We supply programmable robots to university labs and software firms, which add their own programs, sensors and tools. They keep asking for a small humanoid robot that can work at a desk, gesture and walk, at a price one lab can pay.

1. Volume is 4,000 a year. We aim to pay 5,000 dollars a robot, battery included.
2. It has 26 driven axes in legs, trunk, arms and neck. Blunt hands without working fingers will do.
3. Each hand holds 2 kg with the arm stretched out level.
4. Standing with its arms down, it is at most 1.4 m high and 420 mm wide, to pass between lab benches.
5. It weighs at most 32 kg with its battery, so that two people can lift it.
6. It walks on level floors, and rises from a low stool with its thighs level.
7. It runs for an hour of mixed use on one charge. The battery is changed without tools.
8. It can be picked up by one grip at its back, and can hang from a gantry while customers tune a gait. Either must bear the whole weight.
9. Customers need Ethernet, USB-C, 24 V at 3 A for accessories, and a socket for a wired stop button that cuts power to all joints.
10. It sees in depth, hears and speaks.
11. Use is indoors and dry, at 10 to 35 °C. No cable may hang outside, where it could snag.
12. Plastic round the battery cells meets UL 94 V-0.
13. A lab technician can change any joint's drive with hand tools.

# The design

**What the joints must hold**

I plan on 29 kg, or 284 N, and see what the joints need. The arm is 435 mm from shoulder to fist end, and when it reaches forward its root lies 26 mm ahead of the first shoulder axis. So 2 kg in the middle of the fist hangs up to 421 mm out: 2 × 9.81 × 0.421 = 8.3 N m. I allow 3 kg for the arm itself, centred 0.23 m out, which adds 6.8. The shoulder must hold about 15 N m for as long as the customer likes.

The legs need more, but briefly. Rising with level thighs, each knee carries half the weight at a lever of at most 277 mm: 142 × 0.277 = 39 N m. On one leg, the hip roll holds the body 91 mm to the side: 284 × 0.091 = 26 N m, and since each leg does that half of the time, the heating is that of 18 N m. Pushing off from the very toe, 129 mm ahead of the ankle, takes 284 × 0.129 = 37 N m.

So I want a large drive of 20 N m lasting and 60 peak for hips, knees, waist and the first two shoulder axes, and a small one of 11 and 33 for the rest. That makes 14 large and 12 small. A single size would put a 66 mm drive in a forearm that is 62 mm across at the wrist with the small one.

**Twenty-six drives for 5,000 dollars**

Spread over 26 axes, the price aim is 190 dollars each, before battery, computer and frame. A bought strain-wave gear would take much of that, so I make the gear. A plain planetary stage with a 17-tooth sun and a 43-tooth ring gives only 3.5 to 1. The motor would then need 17 N m, and a 39 × 16 mm rotor would have to pull about 445 kPa in its air gap, which is hopeless.

I choose a compound stage instead. Stepped planets of 13 and 12 teeth roll in the fixed 43-tooth ring and turn a 42-tooth output ring: (1 + 43/17) / (1 − 43 × 12 / (42 × 13)) = 64.2. With a quarter lost in the gears, a 1.25 N m motor gives 1.25 × 64.2 × 0.75 = 60 N m. Its air gap pulls 1.25 / (2π × 0.0195² × 0.016) = 33 kPa at peak, and a third of that at rated torque.

Five planets share the load. At the output ring's 18.9 mm pitch radius each step takes 60 / 0.0189 / 5 = 635 N, and its root sees 635 / (7.1 × 0.9 × 0.357) = 278 MPa if they share evenly. At 520,000 planets a year, metal injection moulding forms both steps at once; case-hardening and a ground bore follow. The rings are sintered, the housings die-cast in A380 and turned. Motors, bearings, needle cages and pins are bought.

The large drive is 66 mm across and 54 long, the small one 54 by 54. The output runs in a crossed-roller bearing in the large size and a double-row ball bearing in the small. The driver board sits at the back. A 6 mm bore through the middle carries the cables, so none needs to cross a joint outside. The sleeve that forms this bore turns with the output and brings its angle back to the board.

**Bones and skin**

A load-bearing plastic shell would save pieces, but every drive change would take the robot's structure apart. I use metal frames with covers that only cover. The torso frame is bulky and can be deep, so it is die-cast aluminium. The brackets that carry one drive across another are only about 4.5 mm thick where they bolt on. The shoulder bracket's tab, 48 × 4.8 mm at its foot, sees 3 × 60,000 / (48 × 4.8²) = 163 MPa of shear at peak torque, well beyond A380's yield in shear. These brackets (except the lightly loaded one in the neck), the pelvis and the leg frames are investment-cast 42CrMo4, tempered, with only their seats milled. The knee's seat carries the whole lower leg, so it is 7.5 mm thick where the others are 4.5.

Covers are injection moulded, 2.4 mm thick, mostly in halves that part along the limb, with 1.5° of draft. Trunk, head, shoulders and joint caps are PC-ABS; arms and legs, which knock into furniture, are PA6-GF30. I make the shoulder, upper arm, hip, thigh, shank and shoe covers symmetrical, so one mould serves both sides. Only elbow, forearm and fist need mirrored moulds. The price aim decides this too.

**The ankle**

A small drive straight on the ankle gives 33 N m, less than the 37 that the toe asks for, and a large one would crowd the foot. I put two small ones across the shank, 108 and 180 mm below the knee. Each pulls a rod to the heel. Together they pitch the foot, with 50 N m at peak; against each other they roll it.

With the crank at its worst angle, 42° from square, a rod carries 33 / (0.0263 × cos 42°) = 1,690 N. The rods are 8 mm stainless bar, necked to M5 at the ends: 1,690 / 14.2 = 119 MPa in the thread. A plain 8 mm bar of the upper rod's 195 mm from ball to ball buckles near 10 kN; the necks take some of that away, but there is plenty. The ends are weaker: the 4.5 mm neck of a ball stud sees 1,690 × 4 / 8.95 = 755 MPa and the 9 mm heel shaft 1,690 × 27.5 / 71.6 = 649, of about 700 allowed. The stud fails that and the shaft barely passes, so both must get thicker.

**Power and cables**

The battery is 9S2P, 33.3 V and 6 Ah, or 200 Wh. It slides into the torso from the left and is held by two catches that a hand pinches. Its case, door and catches are V-0 PC-ABS.

Arms and neck each get a chain of supply and RS-485 from driver to driver. The legs can't live on such a chain: a large motor draws about 10 A at peak, and two knees together 20 A. They get their own AWG14 pair through the waist to a hub board in the pelvis, with a 15 A fuse for each leg.

The customer's sockets sit on a board under the nape. The stop button opens the switch on the power board. A stereo camera and microphones go in the head, a speaker in the chest.

**Lifting it**

The grip is an 8 mm bar of tempered 42CrMo4 on feet 114 mm apart. With all 290 N in the middle and the ends taken as free, it sees 290 × 114 / 4 / 50.3 = 164 MPa, of about 700 allowed. Aluminium 6061-T6 yields at 276 and would leave only 1.7, too little for a robot that could be dropped.

The feet hold the bar 45 mm off their seats, which leaves about 30 mm for the fingers; at 30 mm there would be 15, tight for a glove. Each foot takes 145 N. Its neck sees 145 × 35 / (7 × 9.3² / 6) = 50 MPa, and its M3 screw pulls with 145 × 45 / 12 = 544 N, or 108 MPa. The stay that carries it on the torso frame sees 145 × 50 / (4.8 × 10² / 6) = 91 MPa beside a screw hole. Feet and stays are 42CrMo4 too. Two eye bolts at the shoulders take 145 N each. They screw into the rings that hold the shoulder bearings; the rings' long screws carry the load through the drives to the frame.

**Building and servicing**

Drives are built and calibrated on the bench. The torso frame takes the waist, then pelvis and hips; neck, shoulders and boards follow. Torso covers, grip, battery and head close the trunk, and arms and legs are built outward from it. To change a drive, the technician removes the covers, unplugs it through the opening behind it, and undoes six output screws and the long M3 screws that hold the body.

**Check against the brief**

1. Price: not costed; that is due before release. The home-made gear, two drive sizes, near-net forming and shared moulds serve it.
2. Axes: met, 26.
3. Payload: met by the sums. The shoulder holds 15 of its 20 N m; the elbow needs about 5 of 11.
4. Size: met, 1,231 mm high and about 366 wide over the elbow discs.
5. Mass: not shown. The planned 29 kg is under a tenth below the limit of 32, so the pieces' masses must be added up.
6. Walking and rising: peak torques suffice (knee 39 of 60 N m, ankle 37 of 50) once the ankle's studs and heel shaft are thicker; to be tested. The hip roll's lasting 18 of 20 N m must be reworked with the true mass. I estimate 610 to 640 MPa in the hip, waist and elbow brackets at peak torque, of about 700 allowed. That is close for an estimate: their fatigue life must be worked out, and the tabs thickened if it is short. Fatigue tests start there.
7. Running time: not shown; 200 / 190 W = 1.05 h, thin and to be tested. The 190 W is an estimate and cells fade, so the pack may need larger ones. The battery needs no tools, but the left arm must be raised out of its way.
8. Lifting: met by the sums for the still weight; the jerk of a stumble on the gantry is to be tested. The grip's bar has 4.3 against yield, and about 30 mm behind it for a gloved hand.
9. Connections: missed for the 24 V outlet, met for the rest. The battery-voltage and 24 V outlets use like plugs, so a customer can mix them up. The 24 V one must get a different plug: its socket has to be chosen, and room for it worked out on the port board and in the back cover.
10. Senses: hearing and speech met with bought units. The camera looks through the dark visor, so sight in depth waits for a PC grade that is clear enough.
11. Surroundings: no cable hangs outside. On the front of each hip yoke a short stretch of one would show when the thigh is turned, so a PA6-GF30 guard, screwed on after the hip cap, covers it from the cap to the window where it goes in; there is no ingress rating, and heat at 35 °C is to be tested. Leads through waist and hips bend tightly and need a flex-life test.
12. V-0: met for case, door and catches, with a grade that is rated at 0.75 mm, as thin as the catches get at the tips of their tongues. Catches of plain PA6-GF30 would miss it. PC-ABS is weaker, but a jolt of ten times the battery's 1.3 kg puts 64 N on each catch and about 23 MPa in its tongue, of some 55 at yield. Their strength is to be tested.
13. Drive change: possible with hand tools except at the waist; to be tried. The plugs don't pass a drive's bore, so the contacts of the lead through it must be pulled from their plug and refitted. Those of the legs' XT60 plugs are soldered, so the pair through the waist needs another plug. The screws of the face and of the knee caps lie under bonded trim, which has to be prised off first.

I leave out brakes, for cost and length. The robot therefore goes limp when stopped or when its battery is pulled, and must sit or hang first. An emergency allows neither, so each driver board shorts its motor's windings when power fails, to slow the joint's sinking. The robot can still topple, so people must keep out of its falling reach, and until the braking is tested it walks and rises only on the gantry. Whether a stop may let it fall is still to be asked of the buyer; if not, it must sit down before the power is cut. Joint ranges are held by the electronics alone, without end stops. The high ratio also makes a joint hard to push back by hand. So that no program can trap a hand, the driver boards hold fixed limits on range, speed and torque, which a customer can't raise. Pinch tests are to set their values.

**Open points**

The model below doesn't have the different 24 V plug, the other plug for the pair through the waist or the thicker ankle parts yet.

- Release waits for these three, for the costing, for the sum of the masses and the hip roll's load with it, for the brackets' fatigue life, for a clear enough visor, for the buyer's answer on falls, for the tests of the running time, the braking and the catches, and for the pinch tests that set the joint limits.

design.py (build123d, millimetres) builds the pieces and their assembly, and ends with product, the parts list, where each made piece names the folder of its shop programs. Its other words: bodies: what moves as one, the first standing still; joins: how the copies of a body hold; joints: a tree, each at 0 in the pose drawn; stops: copies that meet at the end of a range; loops: pins that close a linkage; couples: gears, screws, belts and cables; springs: their two ends; order: each copy with the way it comes from, and how far; show: about six seconds of the product at work; yearly: how many are made in a year; spec: the ratings, loads, sizes and flows of such a product; drives: what moves each axis; tools: tool points with their payload; balances: it walks, flies, swims or balances; harnesses: wires and cables with their ends, holds and runs, cut to length. Part 1 of 4:

FILE: design.py
"""Links have X forward, Y left and Z up. Covers have X along the limb and Z along the pull of their mould.
Castings lie on their parting plane, Z = 0. A joint module has its output face on Z = 0 and its body below."""
import math
from collections import defaultdict, namedtuple
from functools import cache

from build123d import *


# ---------------------------------------------------------------- skeleton
WAIST_YAW_Z = 48  # output face of the waist yaw, above the waist roll axis
SHOULDER_AT, SHOULDER_TILT = (86, 254), 15  # output face of the shoulder pitch
SHOULDER_OUT, SHOULDER_DROP = 47, 26  # from that face to the roll axis
UPPER_ARM, ELBOW_DOWN, ELBOW_AHEAD = 102, 82, 16
FOREARM, WRIST_DROP, WRIST_OUT, CUFF, FIST = 115, 12, 4, 56, 80
NECK_Z, NECK = 308, 116  # neck pitch axis, and from there to the output face of the neck yaw
HIP_AT, HIP_TILT = (71, -89), 25  # output face of the hip pitch
HIP_OUT, HIP_DROP = 47, 53  # from that face to the roll axis
HIP_YOKE, THIGH, SHANK = 61, 163, 303
ANKLE_DROP, SOLE_DROP = 12, 38  # pitch axis to roll axis to the underside of the sole
BARREL = 32  # from a limb's middle to the output face of a module that lies across it
NECK_PITCH_Y = 24  # output face
SIDES = {"left": 1, "right": -1}

# Degrees from the upright pose; roll and yaw count outward on both sides.
RANGES = {"waist roll": (-30, 30), "waist yaw": (-150, 150), "neck pitch": (-36, 36), "neck yaw": (-115, 115),
          "shoulder pitch": (-180, 120), "shoulder roll": (-13, 142), "shoulder yaw": (-110, 110), "elbow": (-56, 125), "wrist roll": (-110, 110),
          "hip pitch": (-168, 146), "hip roll": (-60, 100), "hip yaw": (-157, 157), "knee": (-10, 139), "ankle pitch": (-50, 33), "ankle roll": (-15, 15)}
POSE = {"waist roll": 0, "waist yaw": -20, "neck pitch": 0, "neck yaw": 4,
        "left shoulder pitch": -61, "left shoulder roll": 31, "left shoulder yaw": 15, "left elbow": 58, "left wrist roll": 0,
        "right shoulder pitch": -58, "right shoulder roll": 13, "right shoulder yaw": -18, "right elbow": 42, "right wrist roll": 0,
        **{f"{side} {joint}": angle for side in SIDES for joint, angle in (("hip pitch", -81), ("hip roll", -24), ("hip yaw", -25.1), ("knee", 81.4))}}

FRAME, AXIS = {}, {}  # each link's frame, and each joint's (parent, child, frame, axis in that frame)


def hinge(joint, parent, child, at, axis):
    angle = POSE.get(joint, 0)
    AXIS[joint] = (parent, child, FRAME[parent] * at, axis)
    FRAME[child] = FRAME[parent] * at * Rot(*(angle * a for a in axis))


def shoulder_face(s):
    return Pos(0, s * SHOULDER_AT[0], SHOULDER_AT[1]) * Rot(s * SHOULDER_TILT, 0, 0)


def hip_face(s):
    return Pos(0, s * HIP_AT[0], HIP_AT[1]) * Rot(-s * HIP_TILT, 0, 0)


def skeleton(height):
    FRAME["pelvis"] = Pos(0, 0, height) * Rot(0, 0, 90 - POSE["waist yaw"])
    hinge("waist roll", "pelvis", "waist", Pos(), (1, 0, 0))
    hinge("waist yaw", "waist", "torso", Pos(), (0, 0, 1))
    hinge("neck pitch", "torso", "neck", Pos(0, 0, NECK_Z), (0, 1, 0))
    hinge("neck yaw", "neck", "head", Pos(0, 0, NECK), (0, 0, 1))
    for side, s in SIDES.items():
        arm = [("shoulder pitch", "shoulder", shoulder_face(s), (0, 1, 0)),
               ("shoulder roll", "upper arm", Pos(0, s * SHOULDER_OUT, -SHOULDER_DROP) * Rot(-s * SHOULDER_TILT, 0, 0), (s, 0, 0)),
               ("shoulder yaw", "elbow link", Pos(0, 0, -UPPER_ARM), (0, 0, s)),
               ("elbow", "forearm", Pos(ELBOW_AHEAD, 0, -ELBOW_DOWN), (0, 1, 0)),
               ("wrist roll", "hand", Pos(FOREARM, s * WRIST_OUT, -WRIST_DROP), (s, 0, 0))]
        leg = [("hip pitch", "hip", hip_face(s), (0, 1, 0)),
               ("hip roll", "hip yoke", Pos(0, s * HIP_OUT, -HIP_DROP) * Rot(s * HIP_TILT, 0, 0), (s, 0, 0)),
               ("hip yaw", "thigh", Pos(0, 0, -HIP_YOKE), (0, 0, s)),
               ("knee", "shank", Pos(0, 0, -THIGH), (0, 1, 0)),
               ("ankle pitch", "ankle cross", Pos(0, 0, -SHANK), (0, 1, 0)),
               ("ankle roll", "foot", Pos(0, 0, -ANKLE_DROP), (s, 0, 0))]
        for parent, limb in (("torso", arm), ("pelvis", leg)):
            for joint, child, at, axis in limb:
                hinge(f"{side} {joint}", parent, f"{side} {child}", at, axis)
                parent = f"{side} {child}"


SEAT_HEIGHT = 502.8
skeleton(SEAT_HEIGHT)


# ---------------------------------------------------------------- sculpted bodies
WALL, DRAFT = 2.4, 1.5  # of the moulded covers
FAR, SPANS = 400, 20


def section(x, y0, y1, z0, z1, n, mid, slope, rake, side):
    """The outline across X at x, above (side 1) or below (-1) its widest line. n: 2 an ellipse, 6 nearly square, for (above, below).
    slope, rake: its draft across and along X."""
    y, half = (y0 + y1) / 2, (y1 - y0) / 2
    high, power = (z1 - mid, n[0]) if side > 0 else (z0 - mid, n[1])
    lean = min(slope * abs(high), 0.6 * half)
    turns = [k * math.pi / SPANS for k in range(SPANS + 1)]
    rises = [0, *(math.sin(t) ** (2 / power) for t in turns[1:-1]), 0]
    poles = [(x + rake * abs(high) * r, y + (half - lean * r) * math.copysign(abs(math.cos(t)) ** (2 / power), math.cos(t)), mid + high * r) for t, r in zip(turns, rises)]
    curve = Edge.make_bspline(poles, [0] * 4 + list(range(2, SPANS - 1)) + [SPANS] * 4, 3)
    return Wire([curve, Edge.make_line((x, y0, mid), (x, y1, mid))])


def rounded(row, depth, how):
    """Rows that close an end over depth: a "dome", or a barrel about "y" or "z" whose edge is as round as the section's."""
    x, y0, y1, z0, z1, n = row
    y, out = (y0 + y1) / 2, []
    for f in (0.1, 0.2, 0.3, 0.4, 0.5, 0.6, 0.7, 0.8, 0.87, 0.93, 0.97, 0.99, 1):
        up, down = ((1 - (1 - f * f) ** (p / 2)) ** (1 / p) for p in n)
        fy, f0, f1 = {"dome": (f, f, f), "y": (up, f, f), "z": (f, down, up)}[how]
        out.append((x + depth * (1 - math.sqrt(1 - f * f)), y + (y0 - y) * fy, y + (y1 - y) * fy, z0 * f0, z1 * f1, n))
    return out


def even(rows):
    """Rows at even steps, on curves that pass through the given ones and never overshoot them."""
    flat = [(*r[:5], *r[5]) for r in rows]
    steps = [math.hypot(b[0] - a[0], max(abs(v - u) for u, v in zip(a[1:5], b[1:5]))) for a, b in zip(flat, flat[1:])]
    rates = [[(v - u) / h for u, v in zip(a, b)] for a, b, h in zip(flat, flat[1:], steps)]
    slopes = [rates[0], *([2 * p * q / (p + q) if p * q > 0 else 0 for p, q in zip(a, b)] for a, b in zip(rates, rates[1:])), rates[-1]]
    out, count = [], min(max(round(sum(steps) / 9), 12), 30)
    for i in range(count):
        s, k = i * sum(steps) / (count - 1), 0
        while k < len(steps) - 1 and s > steps[k]:
            s, k = s - steps[k], k + 1
        t, h = s / steps[k], steps[k]
        r = [(1 + 2 * t) * (1 - t) ** 2 * a + t * (1 - t) ** 2 * h * p + t * t * (3 - 2 * t) * b + t * t * (t - 1) * h * q
             for a, b, p, q in zip(flat[k], flat[k + 1], slopes[k], slopes[k + 1])]
        out.append((*r[:5], (r[5], r[6])))
    return out


def neighbours(rows):
    return [(rows[max(k - 1, 0)], rows[min(k + 1, len(rows) - 1)]) for k in range(len(rows))]


def body(rows, side, inset=0.0, start=None, end=None):
    """The half on that side of Z = 0 of a smooth solid through rows (x, y0, y1, z0, z1, n). start, end: (depth, kind) closes that end.
    With inset: the room so far under the skin, which reaches 1 past the parting and past an open end."""
    rows = [(*r[:5], r[5] if isinstance(r[5], tuple) else (r[5], r[5])) for r in rows]
    rows = [(r[0], *(r[i] + inset * math.hypot(1, (b[i] - a[i]) / (b[0] - a[0])) * (1 if i % 2 else -1) for i in range(1, 5)), r[5])
            for r, (a, b) in zip(rows, neighbours(rows))]
    for way, how in ((1, start), (-1, end)):
        first, rest = (rows[0], rows[1:]) if way > 0 else (rows[-1], rows[-2::-1])
        first = (first[0] + way * (inset if how else -bool(inset)), *first[1:])
        rows = ((rounded(first, way * max(how[0] - inset, 1), how[1]) if how else [first]) + rest)[::way]
    rows = even(rows)
    steep = [min(math.hypot(1, max(abs(b[1] - a[1]), abs(b[2] - a[2])) / (b[0] - a[0])), 4) for a, b in neighbours(rows)]
    middle, half = (rows[-1][0] + rows[0][0]) / 2, (rows[-1][0] - rows[0][0]) / 2
    return Solid.make_loft([section(*r, -side * bool(inset), slant(DRAFT) * s, slant(0.8) * (middle - r[0]) / half, side) for r, s in zip(rows, steep)])


def slant(degrees):
    return math.tan(math.radians(degrees))


def polar(r, degrees, about=(0, 0)):
    return about[0] + r * math.cos(math.radians(degrees)), about[1] + r * math.sin(math.radians(degrees))


def axes(origin, x, z):
    return Plane(origin, x, z).location


def block(x0, x1, y0, y1, z0, z1):
    return Solid.make_box(abs(x1 - x0), abs(y1 - y0), abs(z1 - z0), Plane((min(x0, x1), min(y0, y1), min(z0, z1))))


def beyond(origin, normal):
    """All that lies on that side of a plane."""
    return Solid.make_cylinder(FAR, FAR, Plane(origin, z_dir=normal))


def peg(origin, way, length, d0, d1=None):
    """A cylinder, or a cone from diameter d0 to d1."""
    at = Plane(origin, z_dir=way)
    return Solid.make_cylinder(d0 / 2, length, at) if d1 is None else Solid.make_cone(d0 / 2, d1 / 2, length, at)


def prism(points, z0, z1, at=Plane.XY):
    return at * Solid.extrude(Face(Wire.make_polygon([(*p, z0) for p in points])), (0, 0, z1 - z0))


def drafted(points, z0, z1, taper):
    """A polygon at z0 that narrows by taper degrees toward z1 (negative: it widens)."""
    corners = [complex(*p) for p in points]
    turn = math.copysign(1, sum((a.conjugate() * b).imag for a, b in zip(corners, corners[1:] + corners[:1])))
    inward = [(b - a) / abs(b - a) * 1j * turn for a, b in zip(corners, corners[1:] + corners[:1])]
    moved = [p + abs(z1 - z0) * slant(taper) * (a + b) / (1 + (a.conjugate() * b).real) for p, a, b in zip(corners, inward[-1:] + inward[:-1], inward)]
    low, high = [(p.real, p.imag, z0) for p in corners], [(p.real, p.imag, z1) for p in moved]
    sides = [[low[k - 1], low[k], high[k], high[k - 1]] for k in range(len(low))]
    return Solid(Shell([Face(Wire.make_polygon(outline)) for outline in (low, high, *sides)]))


def hull(*circles):
    """The face round circles (x, y, r) that are given in their order round it."""
    if sum(a[0] * b[1] - a[1] * b[0] for a, b in zip(circles, circles[1:] + circles[:1])) < 0:
        circles = circles[::-1]
    if len(circles) == 1:
        return Face(Wire.make_circle(circles[0][2], Plane(circles[0][:2])))
    pairs = list(zip(circles, circles[1:] + circles[:1]))
    out = [math.degrees(math.atan2(b[1] - a[1], b[0] - a[0]) - math.acos((a[2] - b[2]) / math.dist(a[:2], b[:2]))) for a, b in pairs]
    edges = []
    for (a, b), here, ahead in zip(pairs, out, out[1:] + out[:1]):
        arc = [polar(b[2], here + (ahead - here) % 360 * k / 2, b[:2]) for k in range(3)]
        edges += [Edge.make_line(polar(a[2], here, a[:2]), arc[0]), Edge.make_three_point_arc(*arc)]
    return Face(Wire(edges))


def oblong(x0, x1, y0, y1):
    return [(x0, y0), (x1, y0), (x1, y1), (x0, y1)]


def paired(*points):
    """An outline or a set of places, from the half of it on +Y."""
    return [*points, *((x, -y) for x, y in points[::-1] if y)]


def one(shape):
    """The largest solid of a boolean's result."""
    return max((s for part in (shape if isinstance(shape, list) else [shape]) for s in part.solids()), key=lambda s: s.bounding_box(optimal=False).diagonal)


def halved(shape, side, inset):
    return one(shape.cut(beyond((0, 0, -side * bool(inset)), (0, 0, -side))))


def centred(*rows):
    """Rows (x, half width, z0, z1, n) of a body that is the same to both sides."""
    return [(x, -half, half, z0, z1, n) for x, half, z0, z1, n in rows]


# ---------------------------------------------------------------- the skin
UPRIGHT = axes((0, 0, 0), (0, 0, 1), (1, 0, 0))  # covers of the trunk: X up, Z forward
HANGING = axes((0, 0, 0), (0, 0, -1), (1, 0, 0))  # covers of a limb: X down, Z forward

TORSO_ROWS = centred((54, 44, -46, 46, 2.6), (76, 62, -58, 56, 3), (102, 77, -67, 66, 3.4), (128, 85, -71, 72, (3.3, 3.7)),
                     (160, 89, -73, 78, (3.1, 3.8)), (192, 92, -73, 82, (3, 3.8)), (220, 97, -73, 82, (2.8, 3.4)), (250, 95, -73, 76, (2.8, 3.2)),
                     (270, 92, -69, 68, 3), (290, 84, -57, 58, 2.8), (301, 67, -52, 52, 2.9), (314, 56, -46, 44, 3), (330, 47, -24, 24, 3))
BACK_X, BACK_FOLD, CHEST_X = 68, 3, 77  # the flat shield of the back, and how it falls to the sides
SPINE, SPINE_RISE = paired((76, 18), (120, 24), (175, 31), (222, 38), (254, 47), (271, 43)), 1.5  # the raised band down the back
SOCKET_D, SOCKET_PROUD = 79, 1  # the shoulder's round socket, and how far it stands past the output face
COLLAR_Z, COLLAR_HALF, NAPE_R, NAPE_HALF, NAPE_TOP = 305, 43.5, 51, 23, 346  # the neck's opening, and the fixed panel behind the neck
PELVIS_ROWS = centred((-137, 53, -55, 55, 3.4), (-75, 70, -58, 56, 4.5), (-48, 68, -58, 56, 4.5), (-18, 48, -55, 55, 5),
                      (-7, 36, -54, 54, 5), (34, 34, -54, 54, 5))
PELVIS_FLAT, HIP_RING_DEPTH, HIP_RING_D = 53, 24, 92
WAIST_ROWS = centred((-40, 40, -33, 31, (10, 7)), (20, 41, -33, 31, (10, 7)), (35, 41, -33, 31, (10, 7)), (42, 39.5, -33, 31, 7), (48, 35, -33, 31, 7))
NECK_ROWS = centred((-1, 42, -42, 42, 4), (14, 41, -43, 40, 4), (32, 39, -41, 35, 3), (46, 36, -38, 34, 2.7), (62, 36, -35, 34, 2.7), (82, 34, -34, 34, 2.1))
HEAD_ROWS = centred((-88, 27, -20, 66, 2), (-72, 37, -26, 77, 2), (-52, 46, -33, 84, 2.1), (-36, 53, -49, 87, 2.2), (-12, 58, -62, 88, 2.3),
                    (8, 60, -66, 86, 2.3), (73, 60, -66, 84, 2.3))
HEAD_DOME, EAR_AT, EAR_Y, EAR_D, TEMPLE_AHEAD = 57, -7, 61, 46, 42
SHOULDER_REACH, SHOULDER_SLOPE = math.hypot(SHOULDER_OUT, SHOULDER_DROP), math.degrees(math.atan2(SHOULDER_DROP, SHOULDER_OUT))
SHOULDER_ROWS = centred((-20, 37, -33, 33, 3.2), (5, 37, -33, 34, 3.3), (28, 36, -35, 36, 4), (50, 35, -37, 37, 7), (96, 35, -37, 37, 7))
FORK = 30  # half the width of a barrel between its caps
UPPER_ARM_ROWS = centred((-35, 35, -45, 45, 5), (8, 35, -45, 45, 5), (46, 37, -41, 45, (3.7, 3.4)), (68, 36, -37, 41, 2.6), (88, 34, -34, 35, 2.2), (101, 32, -32, 32, 2.1))
CAP_TOP, CAP_D = 43.5, 70  # the flat of a joint's cap, from the limb's middle
ELBOW_ROWS = [(-0.5, -31, 31, -33, 31, (2.1, 3)), (12, -32, 32, -33, 32, (2.3, 3.6)), (34, -31, 30.5, -33, 31, (3.5, 5.5)), (58, -27, 29, -32, 29, (5, 6.5)), (86, -13, 28, -30, 28, 6)]
ELBOW_R, ELBOW_BACK = 33, 32
FOREARM_ROWS = [(-35, -35, 35, -30, 41, (5, 3)), (6, -36, 34, -30, 41, (5, 3)), (30, -41, 24, -31, 41, (4.5, 2.8)), (48, -44, 18, -32, 41, (4.2, 2.6)),
                (68, -45, 20, -32, 39, (2.8, 2.3)), (92, -44, 20, -32, 34, 2.2), (114, -43, 19, -31, 31, 2)]
PALM_ROWS = centred((0, 21, -19, 19, 2.3), (14, 29, -22, 22, 2.6), (36, 36, -24, 25, 3), (66, 35, -20, 24, 3))
FINGERS, FINGER_ROOT = [(-27, 6), (-9, 2), (9, 0), (27, 2)], 33  # across the hand, and how far each stands back
THUMB_ROWS, THUMB_AT = centred((0, 12, -24, 14, 2.3), (30, 11, -31, 10, 2.3), (58, 9, -31, 7, 2.3)), Pos(10, 19) * Rot(0, 0, 24)
HIP_ROWS = centred((-40, 31, -90, 19, 5), (2, 31, -90, 25, (6, 5)), (24, 31, -58, 32, (7, 9)), (46, 31, -48, 36, (8, 9)), (70, 31, -35, 28, (8, 9)), (80, 30, -20, 18, 8))
HIP_R, HIP_TIP = 37.5, 42
THIGH_ROWS = centred((-78, 52, -40, 59, 2.2), (-40, 56, -44, 63, 2.2), (0, 53, -46, 64, 2.3), (40, 48, -42, 60, 2.6), (60, 44.5, -36.5, 55, 2.9),
                     (100, 38, -20, 44, 3.6), (130, 35, -15, 36, 4.5), (160, 33, -15, 30, 5))
KNEE_R, THIGH_TOP = 36.5, 1
SHANK_ROWS = centred((24, 43, -24, 26, 5), (48, 44, -24, 36, (4, 6)), (80, 51, -30, 42, (3.4, 8)), (102, 52, -39, 43, (3.2, 8)), (130, 52, -44, 42, (3.2, 6)), (180, 51, -44, 39, (3.2, 6)),
                     (214, 49, -38, 33, (3, 6)), (250, 32, -24, 26, 3), (288, 26, -18, 21, 3.5))
SHOE_ROWS = centred((-62, 34, -9, 30, 3.5), (-20, 36, -9, 32, 3.5), (35, 37, -9, 36, 2.8), (75, 38, -9, 28, 2.8), (128, 36, -9, 19, 2.8))
SOLE, SHOE_OPENING = 5, [(-24, 0.55), (-23, 1.5)]


def on_trunk(at):
    return UPRIGHT.inverse() * at


def face_plane(at, s, ahead):
    """Origin and normal, for the trunk's covers, of the plane so far ahead of a shoulder's or hip's output face."""
    origin = on_trunk(at * Pos(0, s * ahead, 0)).position
    return origin, on_trunk(at * Pos(0, s * (ahead + 1), 0)).position - origin


@cache
def torso_skin(side, inset=0.0):
    skin = body(TORSO_ROWS, side, inset)
    if side < 0:
        x = inset - BACK_X
        skin = one(skin.cut(prism([(-FAR, x + FAR * slant(BACK_FOLD)), (0, x), (FAR, x + FAR * slant(BACK_FOLD)), (0, -FAR)], 0, FAR, Plane.YZ)))
        if not inset:
            rise = drafted(SPINE, -BACK_X - SPINE_RISE, 18 - BACK_X, -25)
            skin = one(skin.fuse(one(rise.intersect(body(TORSO_ROWS, side, -SPINE_RISE)))))
    else:
        skin = one(skin.cut(beyond((0, 0, CHEST_X - inset), (0, 0, 1))))
    for s in (1, -1):
        origin, normal = face_plane(shoulder_face(s), s, SOCKET_PROUD + bool(inset))
        socket = peg(origin + normal * 2, -normal, 30, SOCKET_D - 2 * inset, SOCKET_D + 14 - 2 * inset)
        skin = one(one(skin.fuse(halved(socket, side, inset))).cut(beyond(origin, normal)))
    past = bool(inset)
    skin = one(skin.cut(drafted(oblong(COLLAR_Z + past, FAR, past - COLLAR_HALF, COLLAR_HALF - past), -2 * side, 80 * side, -0.7)))
    if side < 0:
        nape = peg((NECK_Z, -FAR / 2, 0), (0, 1, 0), FAR, 2 * (NAPE_R - inset))
        skin = one(skin.fuse(one(nape.intersect(drafted(oblong(COLLAR_Z - 4, NAPE_TOP + past, -NAPE_HALF - past, NAPE_HALF + past), past, -80, 0.7)))))
    return skin


@cache
def pelvis_skin(side, inset=0.0):
    faces = [face_plane(hip_face(s), s, -HIP_RING_DEPTH - inset) for s in (1, -1)]
    flats = [beyond(origin, normal + Vector(0, 0, side * slant(0.7))) for origin, normal in faces]
    skin = body(PELVIS_ROWS, side, inset, (29, "z"), (34, "z"))
    for flat in (*flats, beyond((0, 0, side * (PELVIS_FLAT - inset)), (0, 0, side))):
        skin = one(skin.cut(flat))
    return skin


@cache
def waist_skin(side, inset=0.0):
    return body(WAIST_ROWS, side, inset, (40, "z"))


@cache
def neck_skin(side, inset=0.0):
    return body(NECK_ROWS, side, inset)


def ear_place(s):
    return axes((EAR_AT, s * EAR_Y, 0), (1, 0, 0), (0, s, 0))


@cache
def head_skin(side, inset=0.0):
    skin = body(HEAD_ROWS, side, inset, end=(HEAD_DOME, "dome"))
    for s in (1, -1):
        pad = peg((0, 0, -inset), (0, 0, -1), 18, EAR_D + 1 - 2 * inset, EAR_D + 10 - 2 * inset).moved(ear_place(s) * Rot(0, 0, 45))
        flat = beyond((EAR_AT, s * (EAR_Y - 0.02 - inset), 0), (0, s, side * slant(0.6)))
        skin = one(skin.fuse(halved(one(pad.cut(flat)), side, inset)))
        if side > 0:
            temple = peg((EAR_AT, s * 41, 5), (0, 0, 1), TEMPLE_AHEAD + 14 - inset, 38 - 2 * inset, 36.5 - 2 * inset)
            skin = one(skin.fuse(temple.fillet(15 - inset, [temple.edges().sort_by(Axis.Z)[-1]])))
    return skin


@cache
def shoulder_skin(side, inset=0.0):
    return one(body(SHOULDER_ROWS, side, inset, end=(41, "y")).cut(socket_side(bool(inset))))


def socket_side(past=0):
    inward = Vector(-SHOULDER_OUT, 0, -SHOULDER_DROP).normalized()
    return beyond(inward * (past - SOCKET_PROUD - 1), inward)


@cache
def upper_arm_skin(side, inset=0.0):
    return one(body(UPPER_ARM_ROWS, side, inset, (35, "z")).cut(beyond((0, 0, side * (CAP_TOP - inset)), (0, 0, side))))


@cache
def elbow_skin(side, inset=0.0):
    high, d = (FORK + 1 + bool(inset) if side > 0 else ELBOW_BACK - inset) + bool(inset), 2 * (ELBOW_R - inset)
    barrel = peg((ELBOW_DOWN, ELBOW_AHEAD, -side * bool(inset)), (0, 0, side), high, d, d - 2 * high * slant(DRAFT))
    if side < 0:
        barrel = barrel.fillet(4 - inset, [barrel.edges().sort_by(Axis.Z)[0]])
    return one(body(ELBOW_ROWS, side, inset).fuse(barrel))


@cache
def forearm_skin(side, inset=0.0):
    return one(body(FOREARM_ROWS, side, inset, (35, "z")).cut(beyond((0, 0, CAP_TOP - WRIST_OUT - inset), (0, 0, 1))))


@cache
def fist_skin(side, inset=0.0):
    skin = body(PALM_ROWS, side, inset, end=(14, "y"))
    for y, short in FINGERS:
        rows = centred((FINGER_ROOT + short / 2, 10.5, short / 2 - 35, 22, 3), (FIST - short, 10.5, short / 2 - 35, 28 - short / 2, 3))
        skin = one(skin.fuse(body(rows, side, inset, (15, "y"), (17, "y")).moved(Pos(0, y))))
    return one(skin.fuse(body(THUMB_ROWS, side, inset, (14, "dome"), (12, "dome")).moved(THUMB_AT)))


@cache
def hip_skin(side, inset=0.0):
    link = one(body(HIP_ROWS, side, inset, (12, "z")).cut(beyond((0, 0, 1 - HIP_OUT - bool(inset)), (0, 0, -1))))
    return one(link.fuse(barrel_skin(side, inset, (HIP_DROP, HIP_R), (HIP_DROP + HIP_TIP - 20, 20))))


def barrel_skin(side, inset, *circles):
    """An open tube across the limb, round circles (x, r)."""
    outline = hull(*((0, x, r - inset) for x, r in circles))
    tube = Solid.extrude(outline, (0, 0, FAR)).moved(axes((0, -FAR / 2, 0), (0, 0, 1), (0, 1, 0)))
    half = FORK + 0.6 + bool(inset)
    return one(tube.intersect(drafted(oblong(-FAR, FAR, -half, half), -side * bool(inset), side * 60, 0.7)))


@cache
def thigh_skin(side, inset=0.0):
    skin = one(body(THIGH_ROWS, side, inset).fuse(barrel_skin(side, inset, (THIGH, KNEE_R))))
    return skin if side > 0 else one(skin.cut(beyond((THIGH_TOP - bool(inset), 0, 0), (-1, 0, -0.05))))


@cache
def shank_skin(side, inset=0.0):
    skin = body(SHANK_ROWS, side, inset)
    return skin if side > 0 else one(skin.cut(beyond((40 - bool(inset), 0, 0), (-1, 0, -1.2)), beyond((272 + bool(inset), 0, 0), (1, 0, -0.2))))  # room for knee and heel


def shoe_skin(end, inset):
    """The toe cap (end 1) or the heel cup (-1); the ankle's rods swing between them."""
    x, lean = SHOE_OPENING[end > 0]
    return one(body(SHOE_ROWS, 1, inset, (28, "z"), (40, "z")).cut(beyond((x - 2 * end * bool(inset), 0, 0), (-end, 0, lean))))


def toe_skin(side, inset=0.0):
    return shoe_skin(1, inset)


def heel_skin(side, inset=0.0):
    return shoe_skin(-1, inset)


def shoulder_frame(s):
    return Rot(0, 0, 90 * s) * Rot(0, SHOULDER_SLOPE, 0)


def hip_frame(s):
    return axes((0, s * HIP_OUT, 0), (0, 0, -1), (0, s, 0))


def elbow_frame(s):
    return axes((0, 0, 0), (0, 0, -1), (0, s, 0))


def forearm_frame(s):
    return axes((0, s * WRIST_OUT, 0), (1, 0, 0), (0, s, 0))


SHOE_FRAME = Pos(0, 0, SOLE - SOLE_DROP)


# ---------------------------------------------------------------- joint modules
# A frameless inner-rotor motor and a compound planetary gear: five stepped planets roll in a fixed ring and turn the output ring.
# The ratio is 64.2 in both sizes; the ratings are at the output, after gear losses of 25%.
# The windings give 0.024 and 0.014 N m an ampere. The motors, the needle cages and the large output bearing are made to order in these sizes
Size = namedtuple("Size", "name d bore hub rotor bolts screw circle module pin rated peak speed")
LARGE = Size("Large", 66, 56, 45, 39, 6, 4, 35, 0.9, 3, 20, 60, 1090)
SMALL = Size("Small", 54, 44, 35, 29, 4, 3, 26, 0.7, 2, 11, 33, 1890)
SUN, PLANET, STEP, PLANETS, PRESSURE_ANGLE, BACKLASH = 17, 13, 12, 5, 25, 0.05
FIXED_RING, OUTPUT_RING = SUN + 2 * PLANET, SUN + PLANET + STEP
HEIGHTS = {SUN: (1.25, 1), PLANET: (1.2, 1), STEP: (1, 1), FIXED_RING: (0.7, 1.2), OUTPUT_RING: (0.7, 1.2)}  # of the teeth, inside and outside the pitch circle, in modules
# Depths below the output face.
RETAINER_Z, FLANGE, BEARING_Z, BEARING_W, MESH_Z, HOUSING_Z, GEARS_Z = 3.5, 6.5, 7.5, 7, 15.8, 19, 22
STACK_Z, STACK, WINDING, ROTOR_WALL = 24.5, 16, 2, 4
HUB_Z, HUB_D, BULKHEAD_Z, BULKHEAD, SHAFT_END, BOARD_Z, LENGTH = 26.6, 19, 43, 1.5, 44.5, 48, 54
ROTOR_BEARING, ROTOR_BEARINGS_Z = (10, 15, 4), (30.6, 43)  # 6700
PILOT_D, PILOT_H, CABLE_BORE, SLEEVE_D, SLEEVE_Z, SHAFT_BORE = 16, 2, 6, 6.8, 2, 7.5
CARRIER, CARRIER_FLOOR, BRIDGE, PLANET_Z, PLANET_PLAY, PIN_LENGTH, NEEDLE = 1.5, 2, 2.5, 8.4, 0.2, 17, 1
SNAP_RING, SNAP_GROOVE = (2.3, 1.5), (0.6, 1.6)  # SW 35 and SW 45: radial and axial sizes
BOARD_D, BOARD_HOLE, BOARD, BOARD_TURN, BOARD_POSTS = 42, 9, 1.6, -22, [polar(17.8, a) for a in (82, -82)]
BUS_VOLTS, PHASE_PINS, PHASE_HOLE = 33.3, [polar(19.2, a) for a in (17, 0, -17)], 3
HALL_PINS, HALL_HOLE, HALL_SENSOR, POLES = [polar(19.2, a) for a in (165, 175, 185, 195)], 2, (1.4, 1.1, 0.4), 10
BOLT_HOLE, NOTCH, DOWEL, BASE, SPIGOT = 3.2, 8, (3, 8), 4.5, (1.2, 1)  # the housing's rear spigot: wider than its bore, and long
TIGHT, BEARING_FIT, BOND, NIP = 0.02, 0.008, 0.03, 0.1  # interference of a press fit and of a thin bearing ring; play of a bonded seat; how far the output bearing stands out to be clamped


def bolt_spots(size):
    return [polar((size.d + size.bore) / 4, (k + 0.5) * 360 / size.bolts) for k in range(size.bolts)]


def keeper_spots(size):
    return [polar((size.d + size.bore) / 4, a) for a in (0, 180)]


def flute_spots(size):
    return [polar(size.d / 2 + 1, (k + 0.5) * 180 / size.bolts) for k in range(2 * size.bolts)]


def output_spots(size):
    return [polar(size.circle / 2, 30 + 60 * k) for k in range(6)]


def dowel_spot(size):
    return polar(size.circle / 2, 120)


def under_board(spots):
    return [tuple((BOARD_PLACE * Pos(*p)).position)[:2] for p in spots]


def orbit(size):
    return size.module * (SUN + PLANET) / 2


def tip_d(size, count):
    return size.module * (count + 2)


def planet_bore(size):
    return size.pin + 2 * NEEDLE


BOARD_PLACE = Pos(0, 0, -BOARD_Z) * Rot(180, 0, 0) * Rot(0, 0, BOARD_TURN)


def teeth(size, count):
    """Face of an involute gear with round roots and a tooth on +X, or of the room inside a ring gear."""
    inner, pitch, (under, over) = count in (FIXED_RING, OUTPUT_RING), size.module * count / 2, HEIGHTS[count]
    base, involute = pitch * math.cos(math.radians(PRESSURE_ANGLE)), lambda a: math.degrees(math.tan(a) - a)
    low, high = pitch - under * size.module, pitch + over * size.module
    start = low if inner else max(base, pitch - 0.85 * size.module)
    thick = 90 / count + math.degrees(BACKLASH / pitch / 2) * (1 if inner else -1) + involute(math.radians(PRESSURE_ANGLE))
    flank = [(r, thick - involute(math.acos(base / r))) for r in (start, pitch, high)]
    edges = []
    for k in range(count):
        rising, falling, following = ([polar(r, (k + n) * 360 / count + s * a) for r, a in flank] for n, s in ((0, -1), (0, 1), (1, -1)))
        edges += [Edge.make_three_point_arc(*rising), Edge.make_three_point_arc(rising[2], polar(high, k * 360 / count), falling[2]),
                  Edge.make_three_point_arc(*falling[::-1]), Edge.make_three_point_arc(falling[0], polar(low, (k + 0.5) * 360 / count), following[0])]
    return Face(Wire(edges))


def half_section(*points):
    """The face that is turned about Z, from (diameter, z) points."""
    return Face(Wire.make_polygon([(d / 2, 0, z) for d, z in points]))


def ring_section(inner, outer, z0, z1, edge=0.0):
    if not edge:
        return half_section((inner, z0), (outer, z0), (outer, z1), (inner, z1))
    bore = [(inner + 2 * edge, z1), (inner, z1 - edge), (inner, z0 + edge), (inner + 2 * edge, z0)] if inner else [(0, z1), (0, z0)]
    return half_section((outer - 2 * edge, z0), (outer, z0 + edge), (outer, z1 - edge), (outer - 2 * edge, z1), *bore)


@cache
def ring(inner, outer, z0, z1, edge=0.0):
    with BuildPart() as p:
        revolve(ring_section(inner, outer, z0, z1, edge), Axis.Z)
    return p.part


def tap_drill(d):
    return {2: 1.6, 3: 2.5, 4: 3.3, 5: 4.2, 6: 5}[d]


def tapped(d, depth):
    """A blind tapped hole down from Z = 0: the thread, and the drilled hole under it."""
    drill, under = tap_drill(d), depth + 2 * (d - tap_drill(d))
    return Solid.revolve(half_section((0, 1), (d, 1), (d, -depth), (drill, -depth), (drill, -under), (0, -under - 0.3 * drill)), 360, Axis.Z)


def housing_features(size):
    """What the die adds to the housing (board posts) and takes from it (cooling flutes, cable notch)."""
    posts = [peg((*p, -BOARD_Z), (0, 0, 1), BOARD_Z - BULKHEAD_Z - 1, 4.4, 5.2) for p in under_board(BOARD_POSTS)]
    flutes = [peg((*p, 1 - HOUSING_Z), (0, 0, -1), LENGTH - HOUSING_Z + 2, 6, 7.4) for p in flute_spots(size)]
    notch = prism([(-NOTCH / 2, -BOARD_Z - 1), (NOTCH / 2, -BOARD_Z - 1), (NOTCH / 2 + 1, -LENGTH - 2), (-NOTCH / 2 - 1, -LENGTH - 2)], size.bore / 2 - 2, size.d, Plane.YZ)
    return posts, [*flutes, notch]


@cache
def motor_housing(size):
    d, bore, seat, rear = size.d, size.bore, ROTOR_BEARING[1] + BOND, BULKHEAD_Z + BULKHEAD
    spigot, tip = bore + SPIGOT[0] - 0.04, LENGTH + SPIGOT[1]
    posts, hollows = housing_features(size)
    with BuildPart() as p:
        revolve(half_section((d, -HOUSING_Z), (d, -LENGTH), (spigot, -LENGTH), (spigot, 0.3 - tip), (spigot - 0.6, -tip), (bore - 0.8, -tip),
                             (bore - 1.3, -rear), (seat - 1.5, -rear), (seat - 1.5, -ROTOR_BEARINGS_Z[1]), (seat, -ROTOR_BEARINGS_Z[1]),
                             (seat, -HUB_Z - 0.3), (seat + 0.6, -HUB_Z), (HUB_D, -HUB_Z), (HUB_D + 1, -BULKHEAD_Z),
                             (bore - 1.9, -BULKHEAD_Z), (bore - 1.75, -STACK_Z - STACK), (bore, -STACK_Z - STACK),
                             (bore, -HOUSING_Z - 0.3), (bore + 0.6, -HOUSING_Z)), Axis.Z)
        add(posts)
        add(hollows, mode=Mode.SUBTRACT)
        with Locations(*bolt_spots(size)):
            Hole(BOLT_HOLE / 2, LENGTH + 1)
        with Locations(*under_board(PHASE_PINS)):
            Hole(PHASE_HOLE / 2, LENGTH + 1)
        with Locations(*under_board(HALL_PINS)):
            Hole(HALL_HOLE / 2, LENGTH + 1)
        with Locations(*((*s, -HOUSING_Z) for s in keeper_spots(size))):
            add(tapped(3, 6), mode=Mode.SUBTRACT)
        with Locations(*(Pos(*s, -BOARD_Z) * Rot(180, 0, 0) for s in under_board(BOARD_POSTS))):
            add(tapped(2, 4), mode=Mode.SUBTRACT)
    return p.part


@cache
def ring_gear(size):
    step, seat = BEARING_Z + BEARING_W, size.bore - BEARING_FIT
    with BuildPart() as p:
        revolve(half_section((size.d, -BEARING_Z - NIP), (size.d, -HOUSING_Z), (size.bore - 0.03, -HOUSING_Z), (size.bore - 0.03, -GEARS_Z), (0, -GEARS_Z),
                             (0, -MESH_Z - 0.2), (size.bore - 4.5, -MESH_Z - 0.2), (size.bore - 4, -step), (seat, -step), (seat, -BEARING_Z - NIP)), Axis.Z)
        extrude(teeth(size, FIXED_RING), GEARS_Z + 1, (0, 0, -1), mode=Mode.SUBTRACT)
        with Locations(*bolt_spots(size), *keeper_spots(size)):
            Hole(BOLT_HOLE / 2, GEARS_Z)
    return p.part


@cache
def output_gear(size):
    hub, step, pilot = size.hub + TIGHT, BEARING_Z + BEARING_W, PILOT_D - 0.03
    groove, lip = hub - 2 * SNAP_GROOVE[0], SNAP_GROOVE[1] - BEARING_Z
    with BuildPart() as p:
        revolve(half_section((CABLE_BORE + 7, PILOT_H), (pilot - 1, PILOT_H), (pilot, PILOT_H - 0.5), (pilot, 0), (hub - 1, 0), (hub, -0.5),
                             (hub, lip), (groove, lip), (groove, -BEARING_Z), (hub, -BEARING_Z),
                             (hub, -step), (hub + 3, -step), (hub + 3, 0.3 - MESH_Z), (SLEEVE_D, 0.3 - MESH_Z), (SLEEVE_D, PILOT_H - (CABLE_BORE + 7 - SLEEVE_D) / 2)), Axis.Z)
        extrude(teeth(size, OUTPUT_RING).moved(Pos(0, 0, -FLANGE)), MESH_Z, (0, 0, -1), mode=Mode.SUBTRACT)
        with Locations(*output_spots(size)):
            Hole(size.screw / 2, FLANGE + 1.45)
        with Locations(dowel_spot(size)):
            Hole(DOWEL[0] / 2, FLANGE)
    return p.part


@cache
def planet(size):
    with BuildPart() as p:
        extrude(teeth(size, PLANET).moved(Pos(0, 0, -GEARS_Z)), GEARS_Z - MESH_Z, (0, 0, 1))
        extrude(teeth(size, STEP).moved(Pos(0, 0, -MESH_Z)), MESH_Z - PLANET_Z, (0, 0, 1))
        Hole(planet_bore(size) / 2, GEARS_Z + 1)
    return p.part


def needle_cage(size):
    return ring(size.pin + 0.01, planet_bore(size) - 0.04, -GEARS_Z - 0.1, 0.1 - PLANET_Z)


def carrier_hole(size):
    return round(tip_d(size, SUN) + 1)


def carrier_d(size):
    return math.floor(size.module * (OUTPUT_RING - 3))


BRIDGE_HEIGHT = GEARS_Z - PLANET_Z + 2 * PLANET_PLAY


@cache
def carrier(size, reamed=True):
    """With its plate laser-welded on the five bridges, it holds the planets square against the opposed forces of the two rings."""
    d, hole, half, lean = carrier_d(size), carrier_hole(size), tip_d(size, PLANET) / 2 + 0.25, 2 * BRIDGE_HEIGHT * slant(0.6)
    with BuildPart() as p:
        revolve(half_section((hole, -CARRIER_FLOOR), (d, -CARRIER_FLOOR), (d - lean, BRIDGE_HEIGHT), (d - 2 * BRIDGE + lean, BRIDGE_HEIGHT),
                             (d - 2 * BRIDGE, 0), (hole, 0)), Axis.Z)
        with PolarLocations(0, PLANETS):  # the windows through which the planets go in
            add(drafted(oblong(0, d, -half, half), 0, BRIDGE_HEIGHT + 1, -0.6), mode=Mode.SUBTRACT)
        if reamed:
            with PolarLocations(orbit(size), PLANETS):
                Hole((size.pin - TIGHT) / 2, CARRIER_FLOOR + 1)
    return p.part


@cache
def carrier_plate(size):
    with BuildPart() as p:
        with BuildSketch():
            Circle(carrier_d(size) / 2)
            Circle(carrier_hole(size) / 2, mode=Mode.SUBTRACT)
            with PolarLocations(orbit(size), PLANETS):
                Circle((size.pin - TIGHT) / 2, mode=Mode.SUBTRACT)
        extrude(amount=CARRIER)
    return p.part


@cache
def bearing_retainer(size):
    with BuildPart() as p:
        with BuildSketch():
            Circle(size.d / 2)
            Circle(size.bore / 2 - 2, mode=Mode.SUBTRACT)
            with Locations(*bolt_spots(size), *keeper_spots(size)):
                Circle(BOLT_HOLE / 2, mode=Mode.SUBTRACT)
        extrude(amount=BEARING_Z - RETAINER_Z)
    return p.part


@cache
def rotor_shaft(size):
    d = ROTOR_BEARING[0] + BEARING_FIT  # k5 under the bearings and the rotor
    with BuildPart() as p:
        extrude(teeth(size, SUN).moved(Pos(0, 0, -GEARS_Z)), GEARS_Z - MESH_Z, (0, 0, 1))
        revolve(half_section((0, -GEARS_Z), (d, -GEARS_Z), (d, 0.4 - SHAFT_END), (d - 0.8, -SHAFT_END), (0, -SHAFT_END)), Axis.Z)
        Hole(SHAFT_BORE / 2, SHAFT_END + 1)
    return p.part


@cache
def make_cable_sleeve():
    """Turns with the output: it keeps the wires off the rotor and brings the output's angle back to the board."""
    return ring(CABLE_BORE, SLEEVE_D + 0.03, -BOARD_Z, -SLEEVE_Z)

@cache
def snap_ring(size):
    bore = size.hub - 2 * SNAP_GROOVE[0] + 0.05
    with BuildPart() as p:
        revolve(ring_section(bore, bore + 2 * SNAP_RING[0], -BEARING_Z, SNAP_RING[1] - BEARING_Z), Axis.Z, 345)
    return p.part


@cache
def stator(size):
    """Two linear Hall sensors, a quarter of an electrical turn apart, face the ends of the rotor's magnets: they are the rotor's encoder."""
    gap, top, bottom, rise = size.rotor + 0.8, -STACK_Z, -STACK_Z - STACK, 0.8
    with BuildPart() as p:
        revolve(ring_section(gap, size.bore - 0.04, bottom, top), Axis.Z)
        revolve(ring_section(gap + 1, size.bore - 2.6, bottom - WINDING, top + WINDING), Axis.Z)
        revolve(ring_section(size.rotor - 5, size.bore - 3, bottom - WINDING, bottom - rise), Axis.Z)  # the ring that joins the coils
        with Locations((0, 0, bottom - rise)), PolarLocations(size.rotor / 2 - 1, 2, 180 + BOARD_TURN - 90 / POLES, 360 / POLES):
            Box(*HALL_SENSOR, align=(Align.CENTER, Align.CENTER, Align.MIN))
        add([peg((*s, bottom - 1), (0, 0, -1), BOARD_Z + BOARD + bottom, d) for spots, d in ((PHASE_PINS, 0.9), (HALL_PINS, 0.6)) for s in under_board(spots)])
    return p.part


@cache
def rotor(size):
    d, inside, bottom = ROTOR_BEARING[0] - TIGHT, size.rotor - 2 * ROTOR_WALL, -STACK_Z - STACK
    with BuildPart() as p:
        revolve(half_section((d, -GEARS_Z), (d + 2, -GEARS_Z), (d + 2, -STACK_Z), (size.rotor, -STACK_Z), (size.rotor, bottom), (inside, bottom),
                             (inside, 0.6 - HUB_Z), (d + 1.5, 0.6 - HUB_Z), (d + 1.5, -HUB_Z), (d, -HUB_Z)), Axis.Z)
    return p.part


# Nano-Fit sockets: the middle of the mouth, the way it faces, and the pins in each of its two rows.
# The wide ones have three pins for each pole, and two for the data pair
Socket = namedtuple("Socket", "x y turn columns", defaults=[2])
SOCKET_PITCH, WIDE = 2.5, 4
DRIVER_SOCKETS = {"J1": Socket(0, 9.8, 0, WIDE), "J2": Socket(0, -9.8, 0, WIDE)}


def socket_point(socket, back, aside):
    return polar(aside, socket.turn + 90, polar(-back, socket.turn, (socket.x, socket.y)))


def outer_column(socket):
    """From a socket's middle to its outer pins and its two pegs."""
    return SOCKET_PITCH * (socket.columns - 1) / 2


def peg_spots(sockets):
    return [socket_point(s, 3.2, side * outer_column(s)) for s in sockets.values() for side in (1, -1)]


@cache
def make_driver_board():
    with BuildPart() as p:
        with BuildSketch():
            Circle(BOARD_D / 2)
            Circle(BOARD_HOLE / 2, mode=Mode.SUBTRACT)
            with Locations(*BOARD_POSTS):
                Circle(1.1, mode=Mode.SUBTRACT)
            with Locations(*PHASE_PINS):
                Circle(0.5, mode=Mode.SUBTRACT)
            with Locations(*HALL_PINS):
                Circle(0.35, mode=Mode.SUBTRACT)
            with Locations(*peg_spots(DRIVER_SOCKETS)):
                Circle(0.85, mode=Mode.SUBTRACT)
        extrude(amount=BOARD)
    return p.part


@cache
def make_gap_pad():
    """Leads the heat of the driver's bridge into the housing's bulkhead."""
    with BuildPart() as p:
        with BuildSketch(), Locations((13.8, 0)):
            Rectangle(7.5, 19)
        extrude(amount=BULKHEAD_Z + BULKHEAD - BOARD_Z)
    return p.part


def bearing_ring(bore, outside, z, width, outer):
    split = bore + 0.42 * (outside - bore)
    return ring(split + 0.1, outside, z, z + width) if outer else ring(bore, split, z, z + width)


@cache
def cap_screw(d, length):
    head, key = {2: (3.8, 1.5), 3: (5.5, 2.5), 4: (7, 3), 5: (8.5, 4), 6: (10, 5)}[d]
    with BuildPart() as p:
        revolve(half_section((0, -length), (d, -length), (d, 0), (head, 0), (head, d), (0, d)), Axis.Z)
        with BuildSketch(Plane.XY.offset(d)):
            RegularPolygon(key / 2, 6, major_radius=False)
        extrude(amount=-0.55 * d, mode=Mode.SUBTRACT)
    return p.part


@cache
def tapping_screw(d, length):
    head, high = {2.2: (4.2, 1.8), 2.9: (5.5, 2.4)}[d]
    with BuildPart() as p:
        revolve(half_section((0, -length), (0.6, -length), (d, 0.8 * d - length), (d, 0), (head, 0), (head, 0.55 * high), (0.65 * head, high), (0, high)), Axis.Z)
        with BuildSketch(Plane.XY.offset(high)), PolarLocations(0, 2, angular_range=180):
            Rectangle(0.55 * head, 0.15 * head)
        extrude(amount=-0.6 * high, mode=Mode.SUBTRACT)
    return p.part


def service_bore(size):
    """The opening in a frame behind a module, through which its plugs are reached."""
    return size.bore - 3


CAP_GRIP = 1.2


@cache
def rear_cap(size):
    d, z = service_bore(size) - 0.1, -LENGTH - BASE - 0.5
    with BuildPart() as p:
        revolve(half_section((0, z - 1.2), (d + 2, z - 1.2), (d + 2, z), (d, z), (d, z + CAP_GRIP + 0.4), (d - 0.9, z + CAP_GRIP + 0.8),
                             (d - 2.6, z + CAP_GRIP + 0.8), (d - 2.8, z), (0, z)), Axis.Z)
    return p.part


def hip_ring_blank():
    d, bore, rim = HIP_RING_D, LARGE.bore - 4, 0.5 - HIP_RING_DEPTH
    with BuildPart() as p:
        revolve(half_section((bore + 0.4, -RETAINER_Z), (69, -RETAINER_Z), (71, -2), (d - 13, -2), (d - 3, -7), (d - 0.1, rim + 3.5), (d, rim),
                             (d - 4, rim), (d - 7, -BEARING_Z), (bore, -BEARING_Z)), Axis.Z)
        split(bisect_by=Plane((0.5 - d / 2, 0, rim), z_dir=(1, 0, -slant(0.7))))  # a flat for the gate
    return p.part


@cache
def make_hip_ring():
    """The hip pitch module's bearing retainer, with a skirt that closes the pelvis."""
    with BuildPart() as p:
        add(hip_ring_blank())
        with Locations(*bolt_spots(LARGE), *keeper_spots(LARGE)):
            Hole(BOLT_HOLE / 2, BEARING_Z + 1)
    return p.part


# ---------------------------------------------------------------- cast frames and brackets
# A seat is placed as the module that it meets. An output seat is bolted on that module's output; a motor seat carries it by its rear.
Seat = namedtuple("Seat", "kind size at backing", defaults=[0])  # backing: what a motor seat is thicker at its back
Drilling = namedtuple("Drilling", "at way d depth kind", defaults=["plain"])  # kind: plain, ream, tap (blind) or tap through
Casting = namedtuple("Casting", "solids seats holes windows lean", defaults=[(), (), (), 0])
TAB, STOCK, DIE_DRAFT, RIB, POST_D, CABLE_WAY = 4.5, 0.5, 0.6, 4.5, 6.2, 12
BASE_STOCK = 0.8
PLATE = BASE + BASE_STOCK
MOTOR_HEIGHT = LENGTH + BASE  # of the output face above the back of its seat


def slab(height, *circles, taper=2):
    """A plate on the parting plane, with draft."""
    if len(circles) == 1:
        x, y, r = circles[0]
        return peg((x, y, 0), (0, 0, height), abs(height), 2 * r, 2 * (r - abs(height) * slant(taper)))
    top = hull(*((x, y, r - abs(height) * slant(taper)) for x, y, r in circles)).outer_wire().moved(Pos(0, 0, height))
    return Solid.make_loft([hull(*circles).outer_wire(), top], ruled=True)


def wall(start, toward, root, *outlines):
    """A wall that is root thick at the parting plane and thins away from it. Its outlines are (along, height) from start, as faces or lists of corners."""
    along = (Vector(*toward) - Vector(*start)).normalized()
    at = Plane((*start, 0), along, along.cross(Vector(0, 0, 1))).location
    tip = root / 2 - 130 * slant(DIE_DRAFT)
    wedge = prism([(0, root / 2), (130, tip), (130, -tip), (0, -root / 2), (-130, -tip), (-130, tip)], -FAR, FAR, Plane.YZ)
    faces = [o if isinstance(o, Face) else Face(Wire.make_polygon(o)) for o in outlines]
    plates = [Solid.extrude(f.moved(Pos(0, 0, -root)), (0, 0, 2 * root)) for f in faces]
    return one(one(plates[0].fuse(*plates[1:]) if plates[1:] else plates[0]).intersect(wedge)).moved(at)


def arch(along, height, r, foot=None):
    """A round-topped outline that stands on the parting plane, with its foot about along unless that is given."""
    foot, half = along if foot is None else foot, r + 0.02 * height + 0.02 * abs(along - (along if foot is None else foot))
    return hull((foot - half + 1, -0.5, 1), (foot + half - 1, -0.5, 1), (along, height, r)).cut(block(-FAR, FAR, -9, 0, -1, 1)).face()


def rib(start, end, high, low, both=False, root=RIB):
    """A wall from start to end that falls from high to low; both: to both sides of the parting plane."""
    length = math.dist(start, end)
    outline = [(0, 0), (0.02 * high, high), (length - 0.02 * low, low), (length, 0)]
    return wall(start, end, root, paired(*outline) if both else outline)


def posts(spots, *heights):
    return [peg((*s, 0), (0, 0, h), abs(h), POST_D + 2 * abs(h) * slant(DIE_DRAFT), POST_D) for s in spots for h in heights]


def post_threads(spots, *heights, depth=6):
    return [Drilling((*s, h), (0, 0, -1 if h > 0 else 1), 3, depth, "tap") for s in spots for h in heights]


def tab_radius(size):
    return size.circle / 2 + size.screw + 2


def seat_pockets(seat):
    """What the mill takes at a seat: (x, diameter, depth) in the frame of seat_top."""
    size = seat.size
    if seat.kind == "motor":
        return [(0, size.d + 2, 0), (0, service_bore(size), BASE + seat.backing + 1), (0, size.bore + SPIGOT[0], SPIGOT[1] + 0.2), (size.bore / 2 + 3, CABLE_WAY, 3)]
    return [(0, size.d + 3, 0), (0, PILOT_D, PILOT_H + 0.5 if seat.kind == "blind output" else TAB + 2)]


def seat_top(seat):
    """Origin on the finished face, Z toward the module."""
    return seat.at * Pos(0, 0, -LENGTH) if seat.kind == "motor" else seat.at * Rot(180, 0, 0)


def seat_holes(seat):
    """(places, diameter, kind) of a seat's holes, in the frame of seat_top."""
    size = seat.size
    if seat.kind == "motor":
        return [(bolt_spots(size), 3, "tap")]
    x, y = dowel_spot(size)
    return [(output_spots(size), {3: 3.4, 4: 4.5}[size.screw], "plain"), ([(x, -y)], DOWEL[0] + 0.1, "plain")]


def seat_cuts(seat):
    cuts = [peg((x, 0, -depth), (0, 0, 1), depth + (2 if depth else 16), d) for x, d, depth in seat_pockets(seat)]
    cuts += [peg((*s, 1), (0, 0, -1), 7.5 + seat.backing, d) for spots, d, _ in seat_holes(seat) for s in spots]
    return [c.moved(seat_top(seat)) for c in cuts]


def drilled(hole):
    if hole.kind == "tap":
        return tapped(hole.d, hole.depth).moved(Plane(hole.at, z_dir=-Vector(hole.way)).location)
    return peg(Vector(hole.at) - Vector(hole.way), hole.way, hole.depth + 1, hole.d)


def as_cast(casting):
    with BuildPart() as p:
        for solid in casting.solids:
            add(solid)
    return p.part


def machined(casting):
    with BuildPart() as p:
        add(as_cast(casting))
        for seat in casting.seats:
            add(seat_cuts(seat), mode=Mode.SUBTRACT)
        for at, length, width, corner, depth in casting.windows:
            with BuildSketch(Plane(at)):
                RectangleRounded(length, width, corner)
            extrude(amount=-depth, mode=Mode.SUBTRACT)
        for hole in casting.holes:
            add(drilled(hole), mode=Mode.SUBTRACT)
    return p.part


CROSS_HEIGHT, COVER_POST = MOTOR_HEIGHT - BARREL, 40


def cross_bracket(first, second, reach, offset, notch, gussets, web, cover_posts=(), gusset=3):
    """Bolted on one module's output, it carries the next across that axis. gussets: where the two ribs behind the tab end. web: the plate's far circle."""
    r, middle = tab_radius(first), (TAB - STOCK) / 2 - reach
    root = TAB + STOCK + 2 * CROSS_HEIGHT * slant(DIE_DRAFT)
    ends = [(middle, offset + s * (r - 1)) for s in (1, -1)]
    solids = [slab(PLATE, (0, 0, second.d / 2 + 0.6)), slab(PLATE, *((x + 1.5, y, 3) for x, y in ends), web),
              wall((middle, offset), (middle, offset + 1), root, arch(0, CROSS_HEIGHT, r)),
              *(rib(a, b, CROSS_HEIGHT, CROSS_HEIGHT - 8, root=gusset) for a, b in zip(ends, sorted(gussets, key=lambda g: -g[1]))), *posts(cover_posts, COVER_POST)]
    seats = [Seat("output", first, axes((-reach, offset, CROSS_HEIGHT), (0, 1, 0), (1, 0, 0)) * Rot(0, 0, 15)),
             Seat("motor", second, Pos(0, 0, MOTOR_HEIGHT) * Rot(0, 0, notch))]
    return Casting(solids, seats, post_threads(cover_posts, 0, COVER_POST))


WAIST_POSTS = paired((-31, 27))


def elbow_posts(s):
    return [(-52, s * -5), (-42, s * 37)]


@cache
def waist_bracket():
    return cross_bracket(LARGE, LARGE, WAIST_YAW_Z, 0, 180, WAIST_POSTS, (-12, 0, 31), WAIST_POSTS)


@cache
def shoulder_bracket(s):
    return cross_bracket(LARGE, LARGE, SHOULDER_OUT, s * SHOULDER_DROP, s * 136, [(-34.5, s * 3.5), (-38, s * 48.5)], (0, 0, 31))


@cache
def hip_bracket(s):
    return cross_bracket(LARGE, LARGE, HIP_OUT, s * HIP_DROP, s * 105, [(-20, s * 30.2), (-33, s * 75.5)], (-6, s * 10, 30), gusset=RIB)


@cache
def elbow_bracket(s):
    return cross_bracket(SMALL, SMALL, ELBOW_DOWN, s * ELBOW_AHEAD, s * 160, elbow_posts(s), (-22, s * 14, 20), elbow_posts(s))


def axial_bracket(first, length, out, offset=0, holes=(), kind="plain"):
    """Bolted on the output of a module that lies across the limb, it carries a small module along the limb."""
    height, r, middle = length - LENGTH + BASE_STOCK, tab_radius(first), out + (TAB - STOCK) / 2
    lean, root = math.degrees(math.atan2(offset, height)), TAB + STOCK + 2 * height * slant(DIE_DRAFT)
    solids = [slab(PLATE, (0, 0, SMALL.d / 2 + 0.9), (middle, r - 4, 2), (middle, 4 - r, 2), taper=2 + abs(lean)),
              wall((middle, 0), (middle, 1), root, arch(offset, height, r - 1, 0))]
    seats = [Seat("output", first, axes((out, offset, height), (0, -offset, -height), (1, 0, 0))),
             Seat("motor", SMALL, axes((0, 0, BASE_STOCK - LENGTH), (1, 0, 0), (0, 0, -1)))]
    return Casting(solids, seats, [Drilling((out + TAB + 0.5, y, height - x), (-1, 0, 0), d, TAB + 2, kind) for x, y, d in holes], lean=lean)


UPPER_ARM_SCREWS, FOREARM_SCREWS, NECK_WINDOW, NECK_SCREW, NECK_BEAD = paired((31, 10)), [(45, -20), (45, 1)], 40, (24, 26.2), 17.8


@cache
def upper_arm_bracket():
    return axial_bracket(LARGE, UPPER_ARM, BARREL, holes=[(*s, 3) for s in UPPER_ARM_SCREWS], kind="tap through")


@cache
def forearm_bracket(s):
    return axial_bracket(SMALL, FOREARM, BARREL - WRIST_OUT, -s * WRIST_DROP, [(x, -s * (y + WRIST_DROP), 2.6) for x, y in FOREARM_SCREWS])


@cache
def neck_bracket():
    plain, (above, out) = axial_bracket(SMALL, NECK, NECK_PITCH_Y, holes=[(NECK_WINDOW, 0, 20)]), NECK_SCREW
    z = plain.seats[0].at.position.Z - above
    bead = drafted(oblong(out - 3, out + 2.8, NECK_BEAD - 7, NECK_BEAD), z + 5, 0, -DIE_DRAFT)
    return plain._replace(solids=[*plain.solids, bead], holes=[*plain.holes, Drilling((out, NECK_BEAD, z), (0, -1, 0), 3, 5, "tap")])


CAP_SCREWS = [polar(LARGE.circle / 2, a) for a in (60, 180, 300)]


def cap_threads(seat):
    return [Drilling(tuple((seat.at * Pos(*s, TAB + 0.2)).position), tuple(-seat.at.z_axis.direction), 3, TAB + 1, "tap through") for s in CAP_SCREWS]


YOKE_WINDOW, YOKE_TIE = 16, 25  # the lead's window above the foot, and its tie below the axis
GUARD, GUARD_ROOM, GUARD_SCREWS = (35.6, 57, 17.5), (7.5, 5.6), paired((53, 14))  # below the axis: from, to and half width; half width and height of the room for the lead


@cache
def hip_yoke():
    height, r, middle = HIP_YOKE + STOCK, tab_radius(LARGE), BARREL + (TAB - STOCK) / 2
    solids = [slab(TAB + STOCK, (0, 0, r), (middle, r - 1.5, 2), (middle, 1.5 - r, 2)),
              wall((middle, 0), (middle, 1), TAB + STOCK + 2 * height * slant(DIE_DRAFT), arch(0, height, r)),
              *(rib((middle, s * (r - 2)), (9, s * (r - 2)), 12, TAB + 1) for s in (1, -1))]
    seats = [Seat("output", LARGE, axes((BARREL, 0, height), (0, 0, -1), (1, 0, 0))), Seat("output", LARGE, Pos(0, 0, STOCK))]
    ways = [(YOKE_WINDOW, 0, 14), *((*s, 3.2) for s in paired((height - YOKE_TIE, 4)))]
    return Casting(solids, seats, [*cap_threads(seats[0]), *(Drilling((BARREL + TAB + 1, y, z), (-1, 0, 0), d, TAB + 3) for z, y, d in ways),
                                   *(Drilling((BARREL + TAB + 1, y, height - x), (-1, 0, 0), 3, TAB + 3, "tap through") for x, y in GUARD_SCREWS)])


def ring_wall(seat, *more):
    """The wall of a motor seat whose axis lies in the parting plane or, with an arch under it, above that plane."""
    at = (seat.at * Pos(0, 0, (PLATE - seat.backing) / 2 - MOTOR_HEIGHT)).position
    toward, r = at + seat.at.z_axis.direction.cross(Vector(0, 0, 1)), seat.size.d / 2 + 0.6
    outline = arch(0, at.Z, r) if at.Z > 1 else hull((0, 0, r))
    return wall((at.X, at.Y), (toward.X, toward.Y), PLATE + seat.backing + 2 * max(at.Z, r) * slant(DIE_DRAFT), outline, *more)


FLANGE_ROOT = 6
